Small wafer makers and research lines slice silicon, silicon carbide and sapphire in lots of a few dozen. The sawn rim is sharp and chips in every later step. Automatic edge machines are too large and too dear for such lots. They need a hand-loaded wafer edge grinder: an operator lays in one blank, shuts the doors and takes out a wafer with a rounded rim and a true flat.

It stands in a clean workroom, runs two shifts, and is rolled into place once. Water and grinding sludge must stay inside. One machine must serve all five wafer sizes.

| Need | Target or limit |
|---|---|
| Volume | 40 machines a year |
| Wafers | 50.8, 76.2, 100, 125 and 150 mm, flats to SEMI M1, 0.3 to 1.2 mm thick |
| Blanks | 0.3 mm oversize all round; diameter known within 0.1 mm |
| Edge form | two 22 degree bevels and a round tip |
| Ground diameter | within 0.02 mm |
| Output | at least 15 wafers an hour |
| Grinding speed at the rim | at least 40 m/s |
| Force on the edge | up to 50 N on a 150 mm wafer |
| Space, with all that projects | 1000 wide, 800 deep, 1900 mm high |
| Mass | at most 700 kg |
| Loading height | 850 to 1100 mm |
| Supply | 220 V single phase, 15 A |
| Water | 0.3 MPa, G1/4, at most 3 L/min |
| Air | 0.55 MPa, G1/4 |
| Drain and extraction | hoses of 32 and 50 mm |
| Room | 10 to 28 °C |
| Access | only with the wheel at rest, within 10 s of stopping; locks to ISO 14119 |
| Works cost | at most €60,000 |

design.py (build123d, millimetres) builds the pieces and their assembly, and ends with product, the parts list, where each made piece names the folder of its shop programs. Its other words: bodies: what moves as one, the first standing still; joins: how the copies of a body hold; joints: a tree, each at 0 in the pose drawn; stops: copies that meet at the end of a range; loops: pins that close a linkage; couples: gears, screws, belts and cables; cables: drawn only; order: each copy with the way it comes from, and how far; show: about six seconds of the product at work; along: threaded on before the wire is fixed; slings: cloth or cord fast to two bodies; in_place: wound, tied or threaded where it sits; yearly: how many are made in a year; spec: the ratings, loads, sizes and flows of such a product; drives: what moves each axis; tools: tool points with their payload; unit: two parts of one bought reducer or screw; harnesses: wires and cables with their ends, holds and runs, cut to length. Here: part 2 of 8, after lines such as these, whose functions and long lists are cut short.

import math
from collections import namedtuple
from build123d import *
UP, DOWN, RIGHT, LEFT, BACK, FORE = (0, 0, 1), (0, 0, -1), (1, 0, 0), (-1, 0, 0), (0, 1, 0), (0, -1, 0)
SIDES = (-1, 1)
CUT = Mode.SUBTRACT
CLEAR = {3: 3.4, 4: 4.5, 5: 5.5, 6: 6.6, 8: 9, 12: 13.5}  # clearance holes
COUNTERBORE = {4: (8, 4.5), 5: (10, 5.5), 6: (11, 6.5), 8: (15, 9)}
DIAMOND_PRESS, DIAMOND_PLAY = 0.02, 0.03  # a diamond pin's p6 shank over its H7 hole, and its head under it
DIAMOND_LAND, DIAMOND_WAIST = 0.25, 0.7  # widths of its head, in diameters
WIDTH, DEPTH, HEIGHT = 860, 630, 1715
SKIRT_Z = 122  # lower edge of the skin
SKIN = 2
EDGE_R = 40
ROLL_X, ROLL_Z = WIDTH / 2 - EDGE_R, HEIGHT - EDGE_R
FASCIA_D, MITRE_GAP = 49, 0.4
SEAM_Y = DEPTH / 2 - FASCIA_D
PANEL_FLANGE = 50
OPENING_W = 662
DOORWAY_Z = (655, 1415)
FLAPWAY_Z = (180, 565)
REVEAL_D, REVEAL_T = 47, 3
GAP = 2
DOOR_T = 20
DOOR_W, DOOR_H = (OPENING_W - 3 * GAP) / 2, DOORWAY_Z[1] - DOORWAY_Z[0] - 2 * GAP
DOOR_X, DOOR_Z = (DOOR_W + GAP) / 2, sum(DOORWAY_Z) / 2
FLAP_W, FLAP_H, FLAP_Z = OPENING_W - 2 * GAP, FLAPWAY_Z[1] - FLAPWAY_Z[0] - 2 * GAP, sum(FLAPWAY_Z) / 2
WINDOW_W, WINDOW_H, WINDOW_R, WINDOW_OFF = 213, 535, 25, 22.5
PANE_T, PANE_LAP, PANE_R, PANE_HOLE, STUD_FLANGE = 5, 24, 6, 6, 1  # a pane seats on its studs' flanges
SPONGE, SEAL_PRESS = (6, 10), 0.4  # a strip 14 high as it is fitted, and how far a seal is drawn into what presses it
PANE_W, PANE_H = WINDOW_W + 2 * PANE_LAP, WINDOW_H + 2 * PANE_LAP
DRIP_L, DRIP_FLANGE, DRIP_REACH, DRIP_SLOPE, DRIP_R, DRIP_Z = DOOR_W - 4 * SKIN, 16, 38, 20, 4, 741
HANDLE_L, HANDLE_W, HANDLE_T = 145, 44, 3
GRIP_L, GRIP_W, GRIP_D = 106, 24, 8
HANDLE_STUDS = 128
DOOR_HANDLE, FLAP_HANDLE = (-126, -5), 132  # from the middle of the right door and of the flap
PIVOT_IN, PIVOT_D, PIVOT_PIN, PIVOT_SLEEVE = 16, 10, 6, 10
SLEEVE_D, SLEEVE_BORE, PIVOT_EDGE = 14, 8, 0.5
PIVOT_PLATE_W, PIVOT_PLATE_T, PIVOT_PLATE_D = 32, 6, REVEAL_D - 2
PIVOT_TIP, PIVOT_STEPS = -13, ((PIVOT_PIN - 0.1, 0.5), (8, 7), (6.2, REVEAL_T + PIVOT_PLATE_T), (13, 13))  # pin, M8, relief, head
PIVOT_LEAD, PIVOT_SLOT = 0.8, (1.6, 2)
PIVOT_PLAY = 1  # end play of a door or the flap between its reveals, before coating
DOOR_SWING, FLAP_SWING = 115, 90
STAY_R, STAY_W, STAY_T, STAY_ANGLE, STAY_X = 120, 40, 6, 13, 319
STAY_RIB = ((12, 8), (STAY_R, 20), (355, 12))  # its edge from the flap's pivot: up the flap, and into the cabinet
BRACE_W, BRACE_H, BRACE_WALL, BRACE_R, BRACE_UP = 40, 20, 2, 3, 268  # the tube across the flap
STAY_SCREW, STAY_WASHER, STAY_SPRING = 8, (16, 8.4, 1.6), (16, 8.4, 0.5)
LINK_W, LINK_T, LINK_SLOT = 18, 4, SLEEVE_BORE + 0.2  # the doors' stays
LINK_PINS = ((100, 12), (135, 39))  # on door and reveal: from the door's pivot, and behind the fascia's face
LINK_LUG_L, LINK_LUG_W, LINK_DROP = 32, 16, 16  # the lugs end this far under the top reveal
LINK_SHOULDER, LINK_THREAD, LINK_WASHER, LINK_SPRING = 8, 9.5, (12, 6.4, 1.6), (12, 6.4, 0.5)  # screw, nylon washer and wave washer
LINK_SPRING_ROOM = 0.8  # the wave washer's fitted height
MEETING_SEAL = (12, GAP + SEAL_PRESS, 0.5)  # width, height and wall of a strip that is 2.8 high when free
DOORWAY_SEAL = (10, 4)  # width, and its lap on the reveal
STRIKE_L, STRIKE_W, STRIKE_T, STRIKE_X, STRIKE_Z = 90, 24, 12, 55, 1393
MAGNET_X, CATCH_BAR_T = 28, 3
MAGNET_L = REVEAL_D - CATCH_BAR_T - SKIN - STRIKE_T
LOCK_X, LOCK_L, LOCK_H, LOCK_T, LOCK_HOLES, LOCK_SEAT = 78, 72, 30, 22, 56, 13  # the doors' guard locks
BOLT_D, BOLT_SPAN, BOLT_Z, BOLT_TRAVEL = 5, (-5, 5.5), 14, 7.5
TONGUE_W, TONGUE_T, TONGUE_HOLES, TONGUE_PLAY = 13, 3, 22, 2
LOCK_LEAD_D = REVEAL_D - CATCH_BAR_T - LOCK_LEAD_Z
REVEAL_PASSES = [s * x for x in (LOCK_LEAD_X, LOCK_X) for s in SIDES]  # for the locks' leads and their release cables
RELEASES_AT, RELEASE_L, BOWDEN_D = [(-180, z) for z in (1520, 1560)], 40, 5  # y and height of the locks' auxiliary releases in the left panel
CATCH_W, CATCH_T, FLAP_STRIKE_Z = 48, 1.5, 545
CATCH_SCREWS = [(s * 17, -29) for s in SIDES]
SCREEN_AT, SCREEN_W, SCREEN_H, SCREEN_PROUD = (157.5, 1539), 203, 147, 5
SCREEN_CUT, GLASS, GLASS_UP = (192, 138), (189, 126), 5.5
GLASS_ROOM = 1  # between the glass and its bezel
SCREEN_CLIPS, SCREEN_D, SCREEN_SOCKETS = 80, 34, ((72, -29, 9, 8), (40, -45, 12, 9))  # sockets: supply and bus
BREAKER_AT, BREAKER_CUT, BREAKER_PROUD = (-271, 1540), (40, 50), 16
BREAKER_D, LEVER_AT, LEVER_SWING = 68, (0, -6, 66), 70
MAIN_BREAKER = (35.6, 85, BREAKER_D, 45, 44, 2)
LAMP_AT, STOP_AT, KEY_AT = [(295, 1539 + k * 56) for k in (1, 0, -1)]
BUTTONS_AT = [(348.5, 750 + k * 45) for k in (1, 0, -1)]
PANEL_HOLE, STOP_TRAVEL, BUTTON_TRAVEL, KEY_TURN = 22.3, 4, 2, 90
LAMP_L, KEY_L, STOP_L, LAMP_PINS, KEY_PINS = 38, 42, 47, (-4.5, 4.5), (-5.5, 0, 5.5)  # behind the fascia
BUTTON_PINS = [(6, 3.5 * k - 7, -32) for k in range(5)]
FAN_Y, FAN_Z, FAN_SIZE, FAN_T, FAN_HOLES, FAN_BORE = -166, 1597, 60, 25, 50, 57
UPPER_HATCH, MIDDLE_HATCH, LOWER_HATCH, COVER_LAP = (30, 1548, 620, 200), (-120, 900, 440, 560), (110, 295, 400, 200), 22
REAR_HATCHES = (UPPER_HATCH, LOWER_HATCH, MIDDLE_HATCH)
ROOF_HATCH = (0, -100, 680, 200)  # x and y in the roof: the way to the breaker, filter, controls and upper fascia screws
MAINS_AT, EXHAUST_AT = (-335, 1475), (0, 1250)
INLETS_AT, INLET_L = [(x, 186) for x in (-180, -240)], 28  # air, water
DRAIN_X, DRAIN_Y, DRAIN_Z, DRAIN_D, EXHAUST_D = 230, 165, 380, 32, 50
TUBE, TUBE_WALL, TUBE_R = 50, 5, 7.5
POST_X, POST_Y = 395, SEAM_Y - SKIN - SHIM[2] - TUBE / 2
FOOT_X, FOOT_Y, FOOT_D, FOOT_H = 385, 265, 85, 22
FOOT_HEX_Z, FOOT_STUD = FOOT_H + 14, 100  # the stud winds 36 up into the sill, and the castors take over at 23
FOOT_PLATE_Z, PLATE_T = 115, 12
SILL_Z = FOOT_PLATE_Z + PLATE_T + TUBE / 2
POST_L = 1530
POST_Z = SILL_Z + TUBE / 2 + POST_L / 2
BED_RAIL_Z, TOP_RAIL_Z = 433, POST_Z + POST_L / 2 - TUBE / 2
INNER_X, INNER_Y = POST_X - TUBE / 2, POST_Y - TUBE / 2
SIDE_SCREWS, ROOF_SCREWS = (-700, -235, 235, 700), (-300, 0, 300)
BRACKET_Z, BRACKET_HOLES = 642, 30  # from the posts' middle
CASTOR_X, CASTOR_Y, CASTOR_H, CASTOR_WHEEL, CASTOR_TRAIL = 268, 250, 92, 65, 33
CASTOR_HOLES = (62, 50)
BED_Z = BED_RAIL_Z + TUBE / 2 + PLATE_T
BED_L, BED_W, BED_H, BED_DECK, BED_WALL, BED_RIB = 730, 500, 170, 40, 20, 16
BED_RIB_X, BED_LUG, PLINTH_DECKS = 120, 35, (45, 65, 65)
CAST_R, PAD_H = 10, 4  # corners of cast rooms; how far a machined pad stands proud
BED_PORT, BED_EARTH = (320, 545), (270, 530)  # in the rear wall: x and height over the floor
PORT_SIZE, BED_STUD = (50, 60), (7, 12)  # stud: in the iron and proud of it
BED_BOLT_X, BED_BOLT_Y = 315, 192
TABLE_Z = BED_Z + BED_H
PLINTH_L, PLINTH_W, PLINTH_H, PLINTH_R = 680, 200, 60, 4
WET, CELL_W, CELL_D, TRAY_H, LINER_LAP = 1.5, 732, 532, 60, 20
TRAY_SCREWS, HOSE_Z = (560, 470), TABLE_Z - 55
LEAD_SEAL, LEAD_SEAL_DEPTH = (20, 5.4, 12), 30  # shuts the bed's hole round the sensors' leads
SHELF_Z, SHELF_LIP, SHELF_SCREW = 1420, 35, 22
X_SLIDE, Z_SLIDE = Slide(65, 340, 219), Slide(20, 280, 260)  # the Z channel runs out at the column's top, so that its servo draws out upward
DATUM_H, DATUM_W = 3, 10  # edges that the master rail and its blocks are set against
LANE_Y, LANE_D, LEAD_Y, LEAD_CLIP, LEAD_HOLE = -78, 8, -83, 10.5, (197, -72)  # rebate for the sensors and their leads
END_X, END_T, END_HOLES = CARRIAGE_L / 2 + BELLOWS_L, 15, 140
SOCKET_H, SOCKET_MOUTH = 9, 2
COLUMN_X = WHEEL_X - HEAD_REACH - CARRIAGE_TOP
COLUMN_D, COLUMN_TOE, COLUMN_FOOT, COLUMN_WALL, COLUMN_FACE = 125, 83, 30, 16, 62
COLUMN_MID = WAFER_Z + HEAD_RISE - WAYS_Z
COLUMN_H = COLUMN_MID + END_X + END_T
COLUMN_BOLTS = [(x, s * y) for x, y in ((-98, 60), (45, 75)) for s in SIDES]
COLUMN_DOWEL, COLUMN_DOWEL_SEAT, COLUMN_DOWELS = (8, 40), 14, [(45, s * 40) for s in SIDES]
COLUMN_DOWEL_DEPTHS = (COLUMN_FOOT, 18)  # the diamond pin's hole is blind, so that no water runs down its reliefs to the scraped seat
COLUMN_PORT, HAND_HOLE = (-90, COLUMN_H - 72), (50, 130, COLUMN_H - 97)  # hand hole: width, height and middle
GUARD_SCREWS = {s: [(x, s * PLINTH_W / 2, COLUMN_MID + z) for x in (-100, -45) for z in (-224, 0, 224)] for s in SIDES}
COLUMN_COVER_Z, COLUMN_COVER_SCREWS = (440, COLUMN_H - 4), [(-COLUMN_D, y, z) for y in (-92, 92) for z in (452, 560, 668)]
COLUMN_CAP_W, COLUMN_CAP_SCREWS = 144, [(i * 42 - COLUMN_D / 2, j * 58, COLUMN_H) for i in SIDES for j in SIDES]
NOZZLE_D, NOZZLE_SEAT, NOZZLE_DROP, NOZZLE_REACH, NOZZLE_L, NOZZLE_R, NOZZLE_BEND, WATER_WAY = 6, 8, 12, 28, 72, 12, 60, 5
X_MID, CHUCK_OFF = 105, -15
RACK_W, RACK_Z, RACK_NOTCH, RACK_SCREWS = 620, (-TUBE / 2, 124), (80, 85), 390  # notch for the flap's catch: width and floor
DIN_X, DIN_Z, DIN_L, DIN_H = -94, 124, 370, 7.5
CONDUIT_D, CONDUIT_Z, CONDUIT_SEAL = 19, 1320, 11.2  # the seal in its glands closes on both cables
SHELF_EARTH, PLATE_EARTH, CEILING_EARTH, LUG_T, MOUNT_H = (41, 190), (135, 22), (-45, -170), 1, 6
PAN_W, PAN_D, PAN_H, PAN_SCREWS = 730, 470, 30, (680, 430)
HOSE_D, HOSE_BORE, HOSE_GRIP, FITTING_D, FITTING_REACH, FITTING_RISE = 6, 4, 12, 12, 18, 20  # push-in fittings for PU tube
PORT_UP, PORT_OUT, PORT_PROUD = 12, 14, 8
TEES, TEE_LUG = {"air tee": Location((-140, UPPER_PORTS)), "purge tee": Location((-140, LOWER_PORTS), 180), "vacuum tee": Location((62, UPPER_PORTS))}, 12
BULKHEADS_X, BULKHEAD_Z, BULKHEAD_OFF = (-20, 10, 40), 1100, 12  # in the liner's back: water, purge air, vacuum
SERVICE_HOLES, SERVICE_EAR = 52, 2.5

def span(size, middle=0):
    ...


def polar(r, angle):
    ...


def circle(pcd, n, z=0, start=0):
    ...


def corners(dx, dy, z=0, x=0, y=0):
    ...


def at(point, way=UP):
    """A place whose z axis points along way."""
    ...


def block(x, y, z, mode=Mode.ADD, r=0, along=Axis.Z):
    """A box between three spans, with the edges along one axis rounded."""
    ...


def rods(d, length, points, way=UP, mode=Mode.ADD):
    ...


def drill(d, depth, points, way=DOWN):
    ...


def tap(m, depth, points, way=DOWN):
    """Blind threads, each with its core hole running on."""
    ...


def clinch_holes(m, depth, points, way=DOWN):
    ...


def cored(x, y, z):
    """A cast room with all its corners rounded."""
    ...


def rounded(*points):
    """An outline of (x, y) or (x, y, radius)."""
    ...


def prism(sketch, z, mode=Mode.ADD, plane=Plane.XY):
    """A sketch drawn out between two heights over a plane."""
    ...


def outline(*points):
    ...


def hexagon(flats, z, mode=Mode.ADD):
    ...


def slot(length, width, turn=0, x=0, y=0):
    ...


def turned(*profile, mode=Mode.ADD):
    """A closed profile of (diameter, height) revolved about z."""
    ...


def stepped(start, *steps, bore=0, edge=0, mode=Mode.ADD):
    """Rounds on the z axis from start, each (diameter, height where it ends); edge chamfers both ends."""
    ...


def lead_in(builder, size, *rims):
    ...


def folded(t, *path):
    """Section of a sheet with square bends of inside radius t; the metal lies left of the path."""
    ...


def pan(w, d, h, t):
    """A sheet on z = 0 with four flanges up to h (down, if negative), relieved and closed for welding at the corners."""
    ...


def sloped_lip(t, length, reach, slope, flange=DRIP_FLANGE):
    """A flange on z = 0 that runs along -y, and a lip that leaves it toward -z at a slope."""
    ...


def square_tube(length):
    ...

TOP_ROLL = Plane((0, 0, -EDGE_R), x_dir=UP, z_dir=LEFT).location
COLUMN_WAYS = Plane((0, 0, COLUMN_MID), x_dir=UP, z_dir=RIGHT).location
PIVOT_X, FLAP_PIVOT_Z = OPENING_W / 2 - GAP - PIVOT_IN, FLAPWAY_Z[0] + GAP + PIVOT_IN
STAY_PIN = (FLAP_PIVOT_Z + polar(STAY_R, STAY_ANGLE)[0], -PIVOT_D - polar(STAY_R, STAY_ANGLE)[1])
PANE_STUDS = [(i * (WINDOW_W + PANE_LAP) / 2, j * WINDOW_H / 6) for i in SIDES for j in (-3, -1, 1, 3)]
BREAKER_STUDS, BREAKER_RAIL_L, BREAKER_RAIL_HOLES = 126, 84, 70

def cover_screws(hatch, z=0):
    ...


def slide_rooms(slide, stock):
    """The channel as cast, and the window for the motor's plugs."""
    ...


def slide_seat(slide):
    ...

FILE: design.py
def make_diamond_pin(d, length):
    """Half is a round shank; the head bears on two lands only, and is relieved along x, where the round dowel stands."""
    land, waist = DIAMOND_LAND * d / 2, DIAMOND_WAIST * d / 2
    with BuildPart() as pin:
        stepped(-length / 2, (d + DIAMOND_PRESS, 0), (d - DIAMOND_PLAY, length / 2), edge=d / 10)
        for s in SIDES:
            prism(outline((s * waist, 0), (s * land, -s * d / 2), (s * d, -s * d / 2), (s * d, s * d / 2), (s * land, s * d / 2)), (0, length / 2), CUT)
    return pin.part


def diamond_seat(dowels, z):
    """The second of two dowel holes, with x toward the first."""
    first, second = (Vector(*p[:2], z) for p in dowels)
    return Plane(second, x_dir=first - second, z_dir=UP).location


def make_set_screw(m, length):
    with BuildPart() as screw:
        stepped(-length, (m, 0), edge=m / 8)
        hexagon(m / 2, (-m / 2, 0), CUT)
    return screw.part


def make_shoulder_screw():
    with BuildPart() as screw:  # its shoulder seats on z = 0
        stepped(-LINK_THREAD, (5, 0), (PIVOT_PIN - 0.04, LINK_SHOULDER), (10, LINK_SHOULDER + 4.5), edge=0.5)
        hexagon(3, (LINK_SHOULDER + 2, LINK_SHOULDER + 4.5), CUT)
    return screw.part


def make_weld_stud(m, length, flange):
    with BuildPart() as stud:
        stepped(0, (flange, STUD_FLANGE), (m, length))
    return stud.part


def make_clinch_stud(m, length):
    with BuildPart() as stud:
        turned((0, 0), (m, 0), (m, length - 0.12 * m), (0.76 * m, length), (0, length))
    return stud.part


def make_o_ring(bore, cord):
    with BuildPart() as ring:
        Torus((bore + cord) / 2, cord / 2)
    return ring.part


def make_lock_nut(m, d, height):
    with BuildPart() as nut:
        turned((m, 0), (d - 6, 0), (d, 3), (d, height), (m, height))
        with PolarLocations(d / 2, 3, 60):
            Box(4, 5, 3 * height, mode=CUT)
    return nut.part


def make_outer_ring(b):
    mean = (b.bore + b.outer) / 2
    with BuildPart() as ring:  # its back lies on z = 0
        turned((mean + 0.4 * b.ball, 0), (b.outer, 0), (b.outer, b.width), (mean + 0.94 * b.ball, b.width), (mean + 0.94 * b.ball, b.width / 2), (mean + 0.4 * b.ball, b.width / 2))
        lead_in(ring, 0.6, (b.outer, 0), (b.outer, b.width))
        with Locations((0, 0, b.width / 2)):
            Torus(mean / 2, 0.52 * b.ball, mode=CUT)
    return ring.part


def make_inner_ring(b):
    mean = (b.bore + b.outer) / 2
    with BuildPart() as ring:  # with balls and cage
        stepped(0, (mean - 0.6 * b.ball, b.width), bore=b.bore)
        lead_in(ring, 0.6, (b.bore, 0), (b.bore, b.width))
        stepped(1, (mean + 0.24 * b.ball, b.width - 1), bore=mean - 0.24 * b.ball)
        with Locations((0, 0, b.width / 2)), PolarLocations(mean / 2, b.balls):
            Sphere(b.ball / 2)
    return ring.part


def make_gland(m, bore):
    with BuildPart() as gland:  # drawn closed on its cable
        turned((bore, -9), (m, -9), (m, 0), (m + 2, 0), (m + 2, m), (bore + 4, m + 5), (bore, m + 5))
        for z in ((0, 5), (m / 2, m - 2)):
            hexagon(m + 4, z)
        Hole(bore / 2)
    return gland.part


def make_conduit_gland():
    with BuildPart() as gland:
        stepped(-9, (20, 0), (24, 25), bore=CONDUIT_SEAL, edge=0.5)
        hexagon(24, (0, 5))
        stepped(0, (14, 3), (CONDUIT_D, 25), mode=CUT)
    return gland.part


def make_grommet(hole, bore, flange, panel, lip=2):
    with BuildPart() as grommet:  # the panel's face lies on z = 0
        stepped(-panel - lip, (flange, -panel), (hole, 0), (flange, lip), bore=bore, edge=0.5)
    return grommet.part


def make_reveal_plug():
    with BuildPart() as plug:  # its hollow shank is squeezed into a hole of 8
        stepped(-REVEAL_T - 2, (8.2, 0), (11, 2), edge=0.5)
        drill(5, REVEAL_T + 2, [(0, 0, 0)])
    return plug.part


def make_tie_mount():
    with BuildPart() as mount:  # the bundle lies along x
        block(span(20), span(20), (0, 2), r=2)
        block(span(10), span(8), (0, MOUNT_H), r=1)
        block(span(5.5), span(8), (2, MOUNT_H - 1.5), CUT)
    return mount.part


def make_push_in():
    with BuildPart() as fitting:
        stepped(-7, (10, 0), (FITTING_D, FITTING_REACH))
        hexagon(13, (0, 7))
        stepped(-7, (HOSE_BORE, FITTING_REACH - HOSE_GRIP), (HOSE_D, FITTING_REACH), mode=CUT)
    return fitting.part


def push_in_ports(height, *ways):
    centre = Vector(0, 0, height)
    block(span(FITTING_D + 1), span(FITTING_D + 1), span(FITTING_D + 1, height), r=2)
    for way in ways:
        rods(FITTING_D, FITTING_REACH, [centre], way)
    for way in ways:
        drill(HOSE_BORE, FITTING_REACH, [centre], way)
        drill(HOSE_D, HOSE_GRIP, [centre + Vector(way) * (FITTING_REACH - HOSE_GRIP)], way)


def make_stud_fitting(*ways):
    with BuildPart() as fitting:
        stepped(-7, (10, FITTING_RISE))
        hexagon(13, (0, 7))
        push_in_ports(FITTING_RISE, *ways)
        drill(WATER_WAY, FITTING_RISE + 10, [(0, 0, -7)], UP)
    return fitting.part


def make_bulkhead_elbow():
    with BuildPart() as elbow:
        stepped(-FITTING_REACH, (12, BULKHEAD_OFF))
        hexagon(17, (0, 4))
        push_in_ports(BULKHEAD_OFF, RIGHT)
        stepped(-FITTING_REACH, (HOSE_D, HOSE_GRIP - FITTING_REACH), (WATER_WAY, BULKHEAD_OFF + 3), mode=CUT)
    return elbow.part


def make_tee():
    with BuildPart() as tee:
        block(span(11), (-5, TEE_LUG + 6), (0, SERVICE_EAR), r=3)
        block(span(11), span(10), (0, PORT_OUT), r=3)
        push_in_ports(PORT_OUT, LEFT, RIGHT, FORE)
        drill(CLEAR[4], SERVICE_EAR, [(0, TEE_LUG, 0)], UP)
    return tee.part


# ---------------------------------------------------------------- frame


def make_post():
    with BuildPart() as post:  # the holes are alike about its middle, so that one post serves all four corners
        square_tube(POST_L)
        drill(5, TUBE_WALL, [(0, -TUBE / 2, z) for z in SIDE_SCREWS], BACK)
        heights = (*span(BRACKET_HOLES, BRACKET_Z), SHELF_Z + SHELF_SCREW - POST_Z)
        drill(5, TUBE_WALL, [(-TUBE / 2, 0, s * z) for s in SIDES for z in heights], RIGHT)
    return post.part


def make_sill():
    with BuildPart() as sill:
        square_tube(2 * POST_X + TUBE)
        drill(18, TUBE_WALL, [(0, -TUBE / 2, s * FOOT_X) for s in SIDES], BACK)
    return sill.part


def make_frame_rail(length):
    with BuildPart() as rail:
        square_tube(length)
        drill(4, TUBE_WALL, [(0, -TUBE / 2, 0)], BACK)  # vent for welding
    return rail.part


def make_base_rail():
    return make_frame_rail(2 * FOOT_Y - TUBE)


def make_side_rail():
    return make_frame_rail(2 * INNER_Y)


def make_bed_rail():
    with BuildPart() as rail:  # tapped for the rack; the holes also vent it for welding
        square_tube(2 * INNER_X)
        drill(5, TUBE_WALL, [(-TUBE / 2, 0, x) for x in span(RACK_SCREWS)], RIGHT)
    return rail.part


def make_roof_rail():
    with BuildPart() as rail:
        square_tube(2 * INNER_X)
        drill(5, TUBE_WALL, [(TUBE / 2, 0, x) for x in ROOF_SCREWS], LEFT)
    return rail.part


def make_foot_plate():
    with BuildPart() as plate:  # about the foot's axis
        block((-165, 27), (-65, 33), span(PLATE_T), r=10)
        drill(16, PLATE_T, [(0, 0, PLATE_T / 2)])
        drill(8, PLATE_T, corners(*CASTOR_HOLES, PLATE_T / 2, CASTOR_X - FOOT_X, CASTOR_Y - FOOT_Y))
        drill(5, PLATE_T, [(PAN_SCREWS[0] / 2 - FOOT_X, PAN_SCREWS[1] / 2 - FOOT_Y, PLATE_T / 2)])
    return plate.part


def make_bed_pad():
    with BuildPart() as pad:
        block(span(80), (-22, 62), (0, PLATE_T), r=6)
        Hole(CLEAR[12] / 2)
    return pad.part


def make_foot():
    with BuildPart() as foot:
        stepped(0, (FOOT_D, FOOT_H), (16, FOOT_HEX_Z + FOOT_STUD), edge=1)
        hexagon(24, (FOOT_H, FOOT_HEX_Z))
    return foot.part


def make_castor_plate():
    with BuildPart() as plate:
        block(span(80), span(68), (-3.5, 0), r=8)
        drill(8.5, 4, corners(*CASTOR_HOLES))
        stepped(-19, (22, -16.2), (14, -10), (56, -3.5))  # ball race and king pin
    return plate.part


def make_castor_fork():
    axle = CASTOR_WHEEL / 2 - CASTOR_H
    with BuildPart() as fork:
        with BuildSketch(Plane.XZ):
            Polygon((-31, -12), (-31, -32), (CASTOR_TRAIL - 22, axle - 22), (CASTOR_TRAIL + 12, axle - 10), (CASTOR_TRAIL + 12, -23), (20, -23), (20, -12), align=None)
        extrude(amount=23, both=True)
        block((-31, 90), span(46), (-CASTOR_H, 0), Mode.INTERSECT, r=22)
        block((-27.5, 90), span(39), (-CASTOR_H, -16), CUT, r=18.5)
        stepped(-16, (61, -10.1))
        drill(14.2, 20, [(0, 0, 0)])
        rods(10, 50, [(CASTOR_TRAIL, -25, axle)], BACK)
        prism(outline((26, -22.5), (26, -25.5), (60, -25.5), (92, -46), (94, -43), (61, -22.5)), span(40), plane=Plane.XZ)  # brake pedal
    return fork.part


def make_castor_wheel():
    with BuildPart() as wheel:
        Cylinder(CASTOR_WHEEL / 2, 36)
        fillet(wheel.edges().filter_by(GeomType.CIRCLE), 3)
        Cylinder(11, 38.6)
        Hole(5.1)
    return wheel.part


# ---------------------------------------------------------------- skin


def rolled_edge(length, mitred):
    """A quarter round about z that runs on in a lip; it leaves the face at +x and has a mitre at the ends named."""
    inner = EDGE_R - SKIN

    def tip(angle):
        return length / 2 + polar(inner, angle)[1] - MITRE_GAP

    low, high = (s * (tip(90) if s in mitred else length / 2) for s in SIDES)
    reach = [z + s * (s in mitred) for s, z in zip(SIDES, (low, high))]
    with BuildPart(mode=Mode.PRIVATE) as edge:
        add(Solid.revolve(outline((inner, 0, reach[0]), (EDGE_R, 0, reach[0]), (EDGE_R, 0, reach[1]), (inner, 0, reach[1])), 90, Axis.Z))
        for s in mitred:  # cut square to the sheet, which leaves a vee for the dressed weld
            sections = [[(*polar(r, a), s * z) for r, z in ((inner - 1, tip(a)), (EDGE_R + 1, tip(a)), (EDGE_R + 1, length), (inner - 1, length))] for a in range(-15, 106, 10)]
            add(Solid.make_loft([Wire.make_polygon(points) for points in sections]), mode=CUT)
        block((EDGE_R - FASCIA_D, 0), (inner, EDGE_R), (low, high))
    return edge.part


def fascia_shell():
    """A face with its sides and top rolled back."""
    half = [(ROLL_X, SKIRT_Z), (ROLL_X, ROLL_Z - MITRE_GAP), (ROLL_X - MITRE_GAP, ROLL_Z)]
    prism(outline(*half, *[(-x, z) for x, z in half[::-1]]), (-SKIN, 0))
    add(Pos(0, ROLL_Z) * TOP_ROLL * rolled_edge(2 * (ROLL_X - MITRE_GAP), ()))
    for s in SIDES:
        add(Plane((s * ROLL_X, (ROLL_Z + SKIRT_Z) / 2, -EDGE_R), x_dir=UP, z_dir=(0, s, 0)) * rolled_edge(ROLL_Z - SKIRT_Z, [s]))


def make_right_gore():
    with BuildPart() as gore:  # carries the top roll on to the mitre; welded in and dressed
        add(Pos(MITRE_GAP - ROLL_X) * TOP_ROLL * rolled_edge(2 * ROLL_X, [-1]))
        block((0, EDGE_R), (SKIN, FASCIA_D), (-FASCIA_D, SKIN), Mode.INTERSECT)
    return gore.part


def make_left_gore():
    with BuildPart() as gore:
        add(make_right_gore())
        mirror(about=Plane.YZ, mode=Mode.REPLACE)
    return gore.part


def make_front_fascia():
    with BuildPart() as fascia:
        fascia_shell()
        for z in (DOORWAY_Z, FLAPWAY_Z):
            block(span(OPENING_W), z, (-SKIN, 0), CUT, r=SKIN)
        for (x, z), (w, h) in ((SCREEN_AT, SCREEN_CUT), (BREAKER_AT, BREAKER_CUT)):
            block(span(w, x), span(h, z), (-SKIN, 0), CUT)
        drill(PANEL_HOLE, SKIN, [(*p, 0) for p in (LAMP_AT, STOP_AT, KEY_AT, *BUTTONS_AT)])
    return fascia.part


def make_rear_fascia():
    with BuildPart() as fascia:
        fascia_shell()
        for hatch in REAR_HATCHES:
            with Locations(hatch[:2]):
                block(span(hatch[2]), span(hatch[3]), (-SKIN, 0), CUT, r=8)
                clinch_holes(4, SKIN, cover_screws(hatch))
        drill(20.5, SKIN, [(*p, 0) for p in (MAINS_AT, *INLETS_AT)])
        drill(DRAIN_D + 1.5, SKIN, [(-DRAIN_X, DRAIN_Z, 0)])
        drill(EXHAUST_D + 4, SKIN, [(*EXHAUST_AT, 0)])
    return fascia.part


def make_rear_cover(hatch):
    with BuildPart() as cover:
        with BuildSketch():
            RectangleRounded(hatch[2] + 2 * COVER_LAP, hatch[3] + 2 * COVER_LAP, 6)
            with GridLocations(80, 14, hatch[2] // 100, 5):
                SlotOverall(60, 4, mode=CUT)
        extrude(amount=SKIN)
        drill(CLEAR[4], SKIN, cover_screws(hatch, SKIN))
    return cover.part


def make_upper_rear_cover():
    return make_rear_cover(UPPER_HATCH)


def make_middle_rear_cover():
    return make_plain_cover(MIDDLE_HATCH)  # the way to the elbows, the trunk duct and the level switch


def make_lower_rear_cover():
    return make_rear_cover(LOWER_HATCH)


def side_panel():
    """Its outer face lies on x = 0 and looks to +x."""
    prism(folded(SKIN, (-PANEL_FLANGE, -SEAM_Y), (0, -SEAM_Y), (0, SEAM_Y), (-PANEL_FLANGE, SEAM_Y)), (SKIRT_Z, HEIGHT))
    block((-PANEL_FLANGE, -9), span(DEPTH), (SKIRT_Z, SILL_Z + TUBE / 2 + 6), CUT)  # clears the sills
    drill(6.5, DEPTH, [(POST_X - WIDTH / 2, -DEPTH / 2, POST_Z + z) for z in SIDE_SCREWS], BACK)


def make_left_panel():
    with BuildPart() as panel:
        side_panel()
        drill(PANEL_HOLE, SKIN, [(0, -y, z) for y, z in RELEASES_AT], LEFT)
    return panel.part


def make_right_panel():
    with BuildPart() as panel:
        side_panel()
        with Locations(at((0, FAN_Y, FAN_Z), RIGHT)):
            drill(FAN_BORE, SKIN, [(0, 0, 0)])
            drill(CLEAR[4], SKIN, corners(FAN_HOLES, FAN_HOLES))
    return panel.part


def make_roof():
    with BuildPart() as roof:
        prism(folded(SKIN, (SEAM_Y, -PANEL_FLANGE), (SEAM_Y, 0), (-SEAM_Y, 0), (-SEAM_Y, -PANEL_FLANGE)), span(WIDTH - 2 * PANEL_FLANGE - 1), plane=Plane.YZ)
        for s in SIDES:  # ears that fill the side panels' corners, beyond a bend relief
            block((s * (WIDTH / 2 - PANEL_FLANGE + 1), s * (WIDTH / 2 - SKIN - 0.2)), span(2 * (SEAM_Y - SKIN - 0.2)), (-SKIN, 0), r=SKIN)
        block(span(WIDTH - PANEL_FLANGE), span(2 * (SEAM_Y - 2.5 * SKIN)), (-SKIN, 0))
        drill(6.5, DEPTH, [(x, -DEPTH / 2, TOP_RAIL_Z - HEIGHT) for x in ROOF_SCREWS], BACK)
        with Locations(ROOF_HATCH[:2]):
            block(span(ROOF_HATCH[2]), span(ROOF_HATCH[3]), (-SKIN, 0), CUT, r=8)
            clinch_holes(4, SKIN, cover_screws(ROOF_HATCH))
    return roof.part


def make_plain_cover(hatch):
    with BuildPart() as cover:
        with BuildSketch():
            RectangleRounded(hatch[2] + 2 * COVER_LAP, hatch[3] + 2 * COVER_LAP, 6)
        extrude(amount=SKIN)
        drill(CLEAR[4], SKIN, cover_screws(hatch, SKIN))
    return cover.part


def make_roof_cover():
    return make_plain_cover(ROOF_HATCH)


def make_fascia_bracket():
    reach = DEPTH / 2 - SKIN - POST_Y
    with BuildPart() as bracket:
        prism(folded(SKIN, (0, -reach - 14), (0, 0), (-24, 0)), span(BRACKET_HOLES + 24), plane=Plane.XZ)
        drill(6.5, SKIN, [(0, y, -reach) for y in span(BRACKET_HOLES)], LEFT)
    return bracket.part


def reveal(height):
    half = OPENING_W / 2 + REVEAL_T
    prism(folded(REVEAL_T, (-half, height), (-half, -REVEAL_T), (half, -REVEAL_T), (half, height)), (-REVEAL_D, -SKIN))


def make_door_reveal():
    with BuildPart() as half:  # two of them line the doorway
        reveal(DOOR_Z - DOORWAY_Z[0])
        drill(CLEAR[8], REVEAL_T, [(s * PIVOT_X, 0, -PIVOT_D) for s in SIDES], FORE)
        drill(8, REVEAL_T, [(x, 0, -LOCK_LEAD_D) for x in REVEAL_PASSES], FORE)
    return half.part


def make_flap_reveal():
    with BuildPart() as lining:
        reveal(FLAPWAY_Z[1] - FLAPWAY_Z[0])
        drill(CLEAR[8], WIDTH, [(WIDTH / 2, GAP + PIVOT_IN, -PIVOT_D)], LEFT)
        drill(CLEAR[STAY_SCREW], WIDTH, [(WIDTH / 2, STAY_PIN[0] - FLAPWAY_Z[0], STAY_PIN[1])], LEFT)
    return lining.part


def make_flap_lintel():
    with BuildPart() as lintel:
        block(span(OPENING_W + 2 * REVEAL_T), (0, SKIN), (-REVEAL_D, -SKIN))
        clinch_holes(4, SKIN, [(x, 0, z) for x, z in CATCH_SCREWS], BACK)
        drill(CLEAR[8], SKIN, [(s * PIVOT_X, 0, -PIVOT_D) for s in SIDES], BACK)  # a screwdriver reaches the doors' lower pivots through here
    return lintel.part


def make_catch_bar():
    with BuildPart() as bar:
        block(span(2 * LOCK_X + LOCK_L + 4), (-18, DOORWAY_Z[1] - STRIKE_Z), (0, CATCH_BAR_T))
        drill(CLEAR[4], CATCH_BAR_T, [(s * MAGNET_X, 0, 0) for s in SIDES], UP)
        clinch_holes(4, CATCH_BAR_T, [(x, 0, 0) for s in SIDES for x in span(LOCK_HOLES, s * LOCK_X)], UP)
    return bar.part


def make_catch_plate():
    back, drop = SKIN + STRIKE_T + MAGNET_L + CATCH_T, FLAPWAY_Z[1] - FLAP_STRIKE_Z
    with BuildPart() as plate:  # its edge shows in the gap over the flap
        prism(folded(CATCH_T, (-drop - 12, -back), (0, -back), (0, 0)), span(CATCH_W), plane=Plane.YZ)
        drill(CLEAR[4], CATCH_T, [(x, 0, z) for x, z in CATCH_SCREWS], FORE)
        drill(CLEAR[4], CATCH_T, [(0, -drop, -back)], UP)
    return plate.part


def handle_cutout():
    prism(slot(GRIP_L + 5, GRIP_W + 5), (-SKIN, 0), CUT)
    drill(CLEAR[4], SKIN, [(x, 0, 0) for x in span(HANDLE_STUDS)])


def make_right_door():
    with BuildPart() as door:
        pan(DOOR_W, DOOR_H, -DOOR_T, SKIN)
        block(span(WINDOW_W, WINDOW_OFF), span(WINDOW_H), (-SKIN, 0), CUT, r=WINDOW_R)
        with Locations(Location(DOOR_HANDLE, 90)):
            handle_cutout()
        drill(SLEEVE_BORE + 0.2, DOOR_H, [(DOOR_W / 2 - PIVOT_IN, -DOOR_H / 2, -PIVOT_D)], BACK)
    return door.part


def make_left_door():
    with BuildPart() as door:
        add(make_right_door())
        mirror(about=Plane.YZ, mode=Mode.REPLACE)
    return door.part


def make_service_flap():
    with BuildPart() as flap:
        pan(FLAP_W, FLAP_H, -DOOR_T, SKIN)
        with Locations((0, FLAP_HANDLE)):
            handle_cutout()
        drill(SLEEVE_BORE + 0.2, FLAP_W, [(-FLAP_W / 2, PIVOT_IN - FLAP_H / 2, -PIVOT_D)], RIGHT)
    return flap.part


def make_handle():
    with BuildPart() as handle:
        block(span(HANDLE_L), span(HANDLE_W), (0, HANDLE_T), r=1)
        prism(slot(GRIP_L + 4, GRIP_W + 4), (-GRIP_D, 0))
        prism(slot(GRIP_L, GRIP_W), (2 - GRIP_D, HANDLE_T), CUT)
        rods(4, 8, [(x, 0, 0) for x in span(HANDLE_STUDS)], DOWN)
    return handle.part


def make_window_pane():
    with BuildPart() as pane:
        block(span(PANE_W), span(PANE_H), (-PANE_T, 0), r=PANE_R)
        drill(PANE_HOLE, PANE_T, [(*p, 0) for p in PANE_STUDS])
    return pane.part


def make_window_seal(w, h, r, tape):
    width, height = tape
    with BuildPart() as seal:  # stuck round a window; the pane or lid squeezes it by a third
        with BuildSketch():
            RectangleRounded(w + 2 * (width + 1), h + 2 * (width + 1), r + width + 1)
            RectangleRounded(w + 2, h + 2, r + 1, mode=CUT)
        extrude(amount=-height)
    return seal.part


def make_pane_frame():
    with BuildPart() as frame:
        block(span(PANE_W), span(PANE_H), (-WET, 0), r=PANE_R)
        block(span(WINDOW_W + 2), span(WINDOW_H + 2), (-WET, 0), CUT, r=WINDOW_R)
        drill(CLEAR[4], WET, [(*p, 0) for p in PANE_STUDS])
    return frame.part


def make_drip_lip():
    return sloped_lip(SKIN, DRIP_L, DRIP_REACH, DRIP_SLOPE)  # welded tight to a door's skin and rims, it sheds what runs down onto the sill apron


def make_door_seal():
    with BuildPart() as seal:  # as the doors' rims press it; it ends short of their heels
        block(span(2 * (PIVOT_X - DOOR_T - GAP)), (0, SPONGE[0]), (-DOOR_T - SPONGE[1], SEAL_PRESS - DOOR_T))
    return seal.part


def make_doorway_seal():
    (width, lap), w, h = DOORWAY_SEAL, OPENING_W + 2 * REVEAL_T, DOORWAY_Z[1] - DOORWAY_Z[0] + 2 * REVEAL_T
    front, back = lap - REVEAL_D, (CELL_D - DEPTH) / 2
    with BuildPart() as seal:  # round the reveal's back, as tray, liner and shelf press it: it keeps mist from the electric bay
        block(span(w + 2 * width), span(h + 2 * width, DOOR_Z), (back, front), r=2 * REVEAL_T)
        block(span(w + 2 * width), (TABLE_Z + TRAY_H, DOORWAY_Z[1]), (back - WET, back))
        block(span(w), span(h, DOOR_Z), (back - WET, front), CUT, r=2 * REVEAL_T)
        for s in SIDES:
            block(span(PIVOT_PLATE_W, s * PIVOT_X), span(h + 2 * PIVOT_PLATE_T, DOOR_Z), (-PIVOT_PLATE_D, front), CUT)
    return seal.part

def make_meeting_seal():
    width, height, wall = MEETING_SEAL
    with BuildPart() as seal:  # shuts the gap between the doors, which lies in line with the wheel's spray
        with BuildSketch():
            Ellipse(height, width / 2)
            split(bisect_by=Plane.YZ)
        extrude(amount=DOOR_H / 2 - 2 * SKIN, both=True)
        with BuildSketch():
            Ellipse(height - wall, width / 2 - 2 * wall)
            split(bisect_by=Plane.YZ.offset(wall))
        extrude(amount=DOOR_H / 2, both=True, mode=CUT)
    return seal.part


def link_reach(angle):
    """Between the two screws of a door's stay, with the door this far open."""
    eye, pin = (Vector(-along, behind - PIVOT_D) for along, behind in LINK_PINS)
    return (eye.rotate(Axis.Z, angle) - pin).length


def make_door_stay():
    first, last = round(link_reach(0)) - LINK_SLOT, round(link_reach(DOOR_SWING) + SLEEVE_BORE / 2, 1)
    with BuildPart() as stay:  # about its eye; the slot's end stops the door short of the fascia's edge
        prism(slot(last + LINK_W, LINK_W, x=last / 2), (0, LINK_T))
        prism(slot(last - first, LINK_SLOT, x=(first + last) / 2), (0, LINK_T), CUT)
        Hole(LINK_SLOT / 2)
    return stay.part


def make_stay_bush():
    flange = LINK_WASHER[2] + LINK_T
    with BuildPart() as bush:  # about its screw's seat; a wave washer presses its flange on the stay, which holds the door where it is put
        stepped(flange - 3.5, (SLEEVE_BORE, flange), (13, LINK_SHOULDER - LINK_SPRING_ROOM), bore=PIVOT_PIN)
    return bush.part


def make_stay_lug(height):
    with BuildPart() as lug:
        block(span(LINK_LUG_L), span(LINK_LUG_W), (-height, 0))
        drill(5, height, [(0, 0, 0)])
    return lug.part


def make_door_lug():
    return make_stay_lug(LINK_DROP - GAP - SKIN)


def make_reveal_lug():
    return make_stay_lug(LINK_DROP)


def make_strike():
    with BuildPart() as strike:
        block(span(STRIKE_L), span(STRIKE_W), (-STRIKE_T, 0))
        drill(4, STRIKE_T, [(x, 0, 0) for x in span(TONGUE_HOLES, LOCK_X - STRIKE_X)])
    return strike.part


def make_magnet():
    with BuildPart() as magnet:
        stepped(0, (12, MAGNET_L - 8), (18, MAGNET_L))
        drill(4, 9, [(0, 0, 0)], UP)
    return magnet.part


def make_guard_lock():
    low, high = BOLT_SPAN
    with BuildPart() as lock:
        block(span(LOCK_L), span(LOCK_H), (0, LOCK_T), r=2)
        block(span(TONGUE_W + 3 * TONGUE_PLAY), span(TONGUE_T + TONGUE_PLAY), (BOLT_Z - TONGUE_W / 2 - TONGUE_PLAY, LOCK_T), CUT)
        drill(BOLT_D + 0.1, high - low + BOLT_TRAVEL, [(0, low, BOLT_Z)], BACK)
        drill(CLEAR[4], LOCK_T, [(x, 0, LOCK_T) for x in span(LOCK_HOLES)])
        drill(COUNTERBORE[4][0], LOCK_T - LOCK_SEAT, [(x, 0, LOCK_T) for x in span(LOCK_HOLES)])
    return lock.part


def make_lock_release():
    with BuildPart() as release:  # a triangular key winds the Bowden wire in and lifts the lock's bolt; drawn as one piece
        stepped(-RELEASE_L, (8, 12 - RELEASE_L), (19, -16), (22, 0), (28, 2), edge=0.5)
        drill(14, 9, [(0, 0, 2)])
        prism(outline(*circle(10, 3)), (-7, 0))
    return release.part


def make_lock_tongue():
    eye = MAGNET_L - BOLT_Z
    with BuildPart() as tongue:  # the lock's bolt drops through its eye
        prism(slot(2 * eye + TONGUE_W, TONGUE_W, 90), span(TONGUE_T), plane=Plane.XZ)
        split(bisect_by=Plane.XY)
        block(span(TONGUE_HOLES + 12), span(STRIKE_W), (0, TONGUE_T), r=2)
        drill(BOLT_D + TONGUE_PLAY, TONGUE_T, [(0, -TONGUE_T / 2, eye)], BACK)
        drill(CLEAR[4], TONGUE_T, [(x, 0, TONGUE_T) for x in span(TONGUE_HOLES)])
    return tongue.part


def make_pivot_plate():
    with BuildPart() as plate:  # welded into the corner of reveal and fascia, it takes a leaf's pull on its stop; the plain hole is for a plug weld or the flap's stay
        block((SKIN - PIVOT_D, PIVOT_PLATE_D - PIVOT_D), span(PIVOT_PLATE_W), (0, PIVOT_PLATE_T), r=3)
        Hole(4)
        drill(CLEAR[STAY_SCREW], PIVOT_PLATE_T, [(-STAY_PIN[1] - PIVOT_D, 0, 0)], UP)
    return plate.part


def make_pivot_sleeve():
    with BuildPart() as sleeve:
        stepped(0, (SLEEVE_D, PIVOT_SLEEVE), bore=SLEEVE_BORE, edge=PIVOT_EDGE)
    return sleeve.part


def make_pivot_bush():
    with BuildPart() as bush:
        stepped(-PIVOT_SLEEVE, (SLEEVE_BORE, 0), (12, GAP - PIVOT_PLAY / 2), bore=PIVOT_PIN)
    return bush.part


def make_pivot_screw():
    (_, start), _, _, (head, top) = PIVOT_STEPS
    with BuildPart() as screw:
        stepped(PIVOT_TIP, *PIVOT_STEPS, edge=PIVOT_EDGE)
        chamfer(screw.edges().filter_by_position(Axis.Z, *span(0.1, start)).sort_by(SortBy.LENGTH)[-1], PIVOT_LEAD)
        block(span(head + 1), span(PIVOT_SLOT[0]), (top - PIVOT_SLOT[1], top), CUT)
    return screw.part


def make_flap_stay():
    past = math.degrees((CLEAR[STAY_SCREW] - STAY_SCREW) / 2 / STAY_R)  # the slot's far end stops on the screw
    with BuildPart() as stay:  # about the flap's pivot: x runs up the flap, y into the cabinet
        with BuildSketch():
            SlotArc(CenterArc((0, 0), STAY_R, -10, STAY_ANGLE + FLAP_SWING + 7), STAY_W)
            Polygon(*[(x, SKIN - PIVOT_D) for x, _ in STAY_RIB[::2]], *STAY_RIB[::-1], align=None)  # a rib along the flap
            SlotArc(CenterArc((0, 0), STAY_R, STAY_ANGLE - 1, FLAP_SWING + 1 - past), CLEAR[STAY_SCREW], mode=CUT)
        extrude(amount=STAY_T)
        block(span(3 * STAY_R), (-STAY_R, SKIN - PIVOT_D), (0, STAY_T), CUT)
    return stay.part


def make_flap_brace():
    with BuildPart() as brace:  # takes a knee on the open flap to both stays
        block(span(BRACE_W), span(BRACE_H), span(2 * STAY_X), r=BRACE_R)
        block(span(BRACE_W - 2 * BRACE_WALL), span(BRACE_H - 2 * BRACE_WALL), span(2 * STAY_X), CUT, r=BRACE_R - BRACE_WALL)
        drill(4, BRACE_WALL, [(0, -BRACE_H / 2, 0)], BACK)  # vent for welding
    return brace.part


# ---------------------------------------------------------------- controls


def make_screen_case():
    with BuildPart() as case:
        block(span(SCREEN_W), span(SCREEN_H), (0, SCREEN_PROUD), r=4)
        chamfer(case.edges().group_by(Axis.Z)[-1], 1)
        block(span(GLASS[0]), span(GLASS[1], GLASS_UP), (SCREEN_PROUD - 1.5, SCREEN_PROUD), CUT, r=2)
        block(span(SCREEN_CUT[0] - 1), span(SCREEN_CUT[1] - 1), (-SCREEN_D, 0))
        for x, y, w, h in SCREEN_SOCKETS:
            block(span(w, x), span(h, y), (-SCREEN_D, SOCKET_MOUTH - SCREEN_D), CUT)
        for x, y, _ in corners(SCREEN_CUT[0] - 1, SCREEN_CLIPS):  # the clips hook in here
            block(span(8, x), span(10, y), (-SKIN - 20, -SKIN - 16), CUT)
    return case.part


def make_screen_glass():
    with BuildPart() as glass:
        block(span(GLASS[0] - 2 * GLASS_ROOM), span(GLASS[1] - 2 * GLASS_ROOM), (0, 1.2), r=1)
    return glass.part


def make_screen_clamp():
    with BuildPart() as clamp:
        block((0, 10), span(14), (-20, -12))
        block((-4, 0), span(10), (-20, -16))
        rods(4, 26, [(6, 0, 0)], DOWN)
    return clamp.part


def barrel(depth, pins):
    """The M22 body of a panel device, with a row of terminals at its back."""
    stepped(-depth, (19, -16), (22, 0))
    for y in pins:
        block(span(5), span(4, y), (-depth, 6 - depth), CUT)


def make_button_body():
    with BuildPart() as body:
        stepped(-24, (19, -16), (22, 0))
        block(span(12), span(18), (-38, -24), r=1)  # contact and lamp terminals
        drill(2.8, 8, BUTTON_PINS, LEFT)
        turned((0, 0), (29, 0), (29, 1.5), (26, 3), (0, 3))
        stepped(-10, (12.1, -BUTTON_TRAVEL), (20.2, 0.4), (23.2, 3), mode=CUT)
    return body.part


def make_button_cap():
    with BuildPart() as cap:
        stepped(-7, (12, 0), (20, 2.5), (23, 4), edge=0.5)
    return cap.part


def make_lamp():
    with BuildPart() as lamp:
        barrel(LAMP_L, LAMP_PINS)
        turned((0, 0), (30, 0), (30, 0.8), (28.5, 1.5), (0, 1.5))
    return lamp.part


def make_key_body():
    with BuildPart() as body:
        barrel(KEY_L, KEY_PINS)
        turned((0, 0), (29, 0), (29, 2), (26, 4), (0, 4))
        drill(14.1, 14, [(0, 0, 4)])
    return body.part


def make_key_collar():
    with BuildPart() as collar:
        stepped(4, (23, 10), bore=14.1, edge=1)
        block((-1, 9), (-1, 9), (4, 7), CUT, r=0.2)  # the cylinder's lug turns a quarter in here
        stepped(4, (23, 10), bore=19, edge=1)
    return collar.part


def make_key_cylinder():
    with BuildPart() as cylinder:
        stepped(-10, (14, 11), edge=0.5)
        block(span(2), (0, 8.8), (4.2, 6.8))
        block(span(1.4), (-1, 6), (5, 11), CUT)
    return cylinder.part


def make_stop_body():
    with BuildPart() as body:
        stepped(-14, (22, 0), (29.5, 11), edge=1)
        drill(18.2, 5 + STOP_TRAVEL, [(0, 0, 11)])
    return body.part


def make_stop_head():
    with BuildPart() as head:
        stepped(6, (18, 17), (40, 31))
        fillet(head.edges().group_by(Axis.Z)[-1], 4)
        drill(2.4, 9, circle(41, 24, 17), UP)  # grip flutes
        with BuildSketch(Plane.XY.offset(31)):  # the way to twist it free
            for start in (-35, 145):
                SlotArc(CenterArc((0, 0), 13, start, 70), 2)
        extrude(amount=-0.5, mode=CUT)
    return head.part


STOP_PINS = corners(10, 20, -STOP_L)


def make_stop_contacts():
    with BuildPart() as contacts:
        block(span(29.5), span(29.5), (-20, -14), r=2)
        block(span(20), span(38), (-STOP_L, -20))
        drill(4, 8, STOP_PINS, UP)
    return contacts.part


def entries(device, side):
    w, h, _, _, shoulder, ways = device
    return [((k + 0.5) * w / ways - w / 2, side * h / 2, 0.55 * shoulder) for k in range(ways)]


def rail_device(w, h, d, nose, shoulder, ways):
    """A case on the face of a 35 mm top-hat rail (IEC 60715) that runs along x, with a row of terminals above and below."""
    block(span(w), span(h), (-5.5, shoulder))
    block(span(w), span(nose), (0, d))
    block(span(w), span(32), (-5.5, 0), CUT)
    block(span(w), span(35.1), (-1.1, 0), CUT)
    for s in SIDES:
        drill(min(0.6 * w / ways, 7), 8, entries((w, h, d, nose, shoulder, ways), s), (0, -s, 0))


def make_rail_device(*sizes):
    with BuildPart() as device:
        rail_device(*sizes)
    return device.part


def make_breaker():
    with BuildPart() as breaker:
        rail_device(*MAIN_BREAKER)
        with Locations(LEVER_AT):
            rods(14, 35.6, [(-17.8, 0, 0)], RIGHT)
            drill(15.2, 11.2, [(x - 5.6, 0, 0) for x in span(18)], RIGHT)
            rods(3, 35.6, [(-17.8, 0, 0)], RIGHT)
    return breaker.part


def make_breaker_lever():
    with BuildPart() as lever:
        for x in span(18):
            rods(15, 11, [(x - 5.5, 0, 0)], RIGHT)
            block(span(11, x), span(6), (0, 14))
        block(span(38), span(8), (12, 19), r=2, along=Axis.X)
        drill(3.1, 40, [(-20, 0, 0)], RIGHT)
    return lever.part


def make_din_rail(length, holes):
    with BuildPart() as rail:  # 35 x 7.5 to IEC 60715, its face on z = 0
        block(span(length), span(35), (-1, 0))
        block(span(length), span(27), (-DIN_H, 0))
        block(span(length), span(25), (1 - DIN_H, 0), CUT)
        drill(6, DIN_H, [(x, 0, 0) for x in span(holes)])
    return rail.part


def make_breaker_bracket():
    depth, half = BREAKER_D - BREAKER_PROUD + DIN_H - SKIN - STUD_FLANGE, BREAKER_RAIL_L / 2 + 5
    with BuildPart() as bracket:
        prism(folded(SKIN, (half + 26, 0), (half, 0), (half, -depth), (-half, -depth), (-half, 0), (-half - 26, 0)), span(36), plane=Plane.XZ)
        drill(CLEAR[4], SKIN, [(x, 0, 0) for x in span(BREAKER_STUDS)])
        clinch_holes(4, SKIN, [(x, 0, -depth) for x in span(BREAKER_RAIL_HOLES)])
    return bracket.part


def make_fan_frame():
    with BuildPart() as frame:
        for z in (0, 4 - FAN_T):
            block(span(FAN_SIZE), span(FAN_SIZE), (z - 4, z), r=4)
        stepped(-FAN_T, (FAN_SIZE - 0.4, 0))
        drill(FAN_BORE, FAN_T, [(0, 0, 0)])
        drill(4.3, FAN_T, corners(FAN_HOLES, FAN_HOLES))
        stepped(-18, (8, -3), (31, 0))
        with Locations((0, 0, -1.5)), PolarLocations(22, 3, 90):
            Box(14, 3.8, 3)
    return frame.part


def make_fan_rotor():
    with BuildPart() as rotor:
        with Locations(*[Rot(0, 0, 360 * k / 7) * Pos(20, 0, -14) * Rot(50, 0, 0) for k in range(7)]):
            Box(14, 18, 1)
        stepped(-24.5, (31, -3.2))
        drill(8.1, 15, [(0, 0, -3.2)])
    return rotor.part


def make_fan_guard():
    with BuildPart() as guard:
        for d in (14, 25, 36, 47, 58):
            stepped(1.2, (d + 1.6, 2.8), bore=d - 1.6, edge=0.4)
        with Locations((0, 0, 0.8)), PolarLocations(19.5, 4, 45):
            Box(26, 1.6, 1.6)
        rods(8, 1.6, corners(FAN_HOLES, FAN_HOLES))
        drill(CLEAR[4], 2, corners(FAN_HOLES, FAN_HOLES), UP)
    return guard.part


# ---------------------------------------------------------------- bed, column and wet cell


def bed_casting(stock=0):
    """The bed with this much stock on the faces that are machined."""
    inside = (BED_L / 2 - BED_WALL, BED_W / 2 - BED_WALL)
    ribs = (BED_RIB_X, PLINTH_W / 2 - BED_RIB / 2)
    rooms = [[(-end, -rib - BED_RIB / 2), span(2 * rib - BED_RIB), (rib + BED_RIB / 2, end)] for end, rib in zip(inside, ribs)]
    with BuildPart(mode=Mode.PRIVATE) as bed:
        block(span(BED_L), span(BED_W), (PAD_H, BED_H + stock), r=15)
        block(span(PLINTH_L), span(PLINTH_W), (BED_H, BED_H + PLINTH_H + (stock and stock + DATUM_H)), r=PLINTH_R)
        for x, deck in zip(rooms[0], PLINTH_DECKS):
            for y, top in zip(rooms[1], (BED_H - BED_DECK, BED_H + PLINTH_H - deck, BED_H - BED_DECK)):
                cored(x, y, (-2 * CAST_R, top))
        for i, j, _ in corners(2, 2):  # bolting lugs, which are also its feet
            block((i * (BED_BOLT_X - 30), i * BED_L / 2), (j * (BED_BOLT_Y - 22), j * BED_W / 2), (-stock, BED_LUG), r=15)
        drill(45, BED_W, [(s * 180, -BED_W / 2, 80) for s in SIDES], BACK)  # for lifting bars
        drill(60, BED_DECK + stock, [(DRAIN_X, DRAIN_Y, BED_H + stock)])
        block(span(PORT_SIZE[0], BED_PORT[0]), (0, BED_W), span(PORT_SIZE[1], BED_PORT[1] - BED_Z), CUT, r=CAST_R, along=Axis.Y)
        rods(26, PAD_H + stock, [(BED_EARTH[0], BED_W / 2, BED_EARTH[1] - BED_Z)], BACK)
        with Locations((X_MID, 0, BED_H + PLINTH_H)):
            slide_rooms(X_SLIDE, stock)
    return bed.part


BED_THREADS = [
    (5, 12, corners(*TRAY_SCREWS, BED_H), DOWN),
    (12, 28, [(COLUMN_X + x, y, BED_H + PLINTH_H) for x, y in COLUMN_BOLTS], DOWN),
    (5, 11, [(BED_EARTH[0], BED_W / 2 + PAD_H, BED_EARTH[1] - BED_Z)], FORE),
]
BED_DOWELS = (COLUMN_DOWEL[0], COLUMN_DOWEL_SEAT + 2, [(COLUMN_X + x, y, BED_H + PLINTH_H) for x, y in COLUMN_DOWELS])
BED_LEAD_HOLE = (LEAD_SEAL[0], 75, [(X_MID + LEAD_HOLE[0], LEAD_HOLE[1], BED_H + PLINTH_H - LANE_D)])


def make_bed():
    with BuildPart() as bed:
        add(bed_casting())
        drill(12, BED_LUG, corners(2 * BED_BOLT_X, 2 * BED_BOLT_Y), UP)
        for threads in BED_THREADS:
            tap(*threads)
        drill(*BED_DOWELS)
        drill(*BED_LEAD_HOLE)
        with Locations((X_MID, 0, BED_H + PLINTH_H)):
            slide_seat(X_SLIDE)
    return bed.part


def column_casting(stock=0):
    """The column with this much stock on the faces that are machined; its rail seats lie on x = 0."""
    room, foot = round((COLUMN_H - COLUMN_FOOT) / 3), COLUMN_FOOT - PAD_H
    side = rounded((-COLUMN_D, -stock), (COLUMN_TOE, -stock), (COLUMN_TOE, foot, 4), (-PAD_H, foot, CAST_R), (-PAD_H, COLUMN_H), (-COLUMN_D, COLUMN_H, 4))
    with BuildPart(mode=Mode.PRIVATE) as column:
        prism(side, span(PLINTH_W), plane=Plane.XZ)
        prism(outline((-PAD_H, foot), (COLUMN_TOE - 16, foot), (-PAD_H, 180)), span(24), plane=Plane.XZ)
        roots = [e for e in column.edges().filter_by_position(Axis.Y, -13, 13) if e.length < 160]
        fillet(roots, 6)
        block((-PAD_H, stock and stock + DATUM_H), span(PLINTH_W), span(2 * (END_X + END_T), COLUMN_MID))
        for k in range(3):
            cored((-COLUMN_D - 2 * CAST_R, -COLUMN_FACE), span(PLINTH_W - 2 * COLUMN_WALL), (foot + k * room, foot + (k + 1) * room - COLUMN_WALL))
        rods(26, PAD_H + stock, [(*p, foot) for p in COLUMN_BOLTS])
        block(span(30, COLUMN_BOLTS[0][0]), span(PLINTH_W), (COLUMN_FOOT + 10, COLUMN_FOOT + 110), CUT, r=12, along=Axis.Y)  # a key reaches the rear bolts through here
        drill(50, PLINTH_W / 2, [(COLUMN_PORT[0], 0, COLUMN_PORT[1])], BACK)  # for a sling, then for the motor's cables
        block(span(HAND_HOLE[0], COLUMN_PORT[0]), (-PLINTH_W / 2, 0), span(*HAND_HOLE[1:]), CUT, r=20, along=Axis.Y)  # a hand reaches the motor's plugs from the doors
        with Locations(COLUMN_WAYS):
            slide_rooms(Z_SLIDE, stock)
    return column.part


COLUMN_THREADS = [*((4, 9, GUARD_SCREWS[s], (0, -s, 0)) for s in SIDES), (4, 9, COLUMN_COVER_SCREWS, RIGHT), (4, 9, COLUMN_CAP_SCREWS, DOWN)]
COLUMN_DOWEL_HOLES = [(COLUMN_DOWEL[0], depth, [(*p, 0)], UP) for p, depth in zip(COLUMN_DOWELS, COLUMN_DOWEL_DEPTHS)]
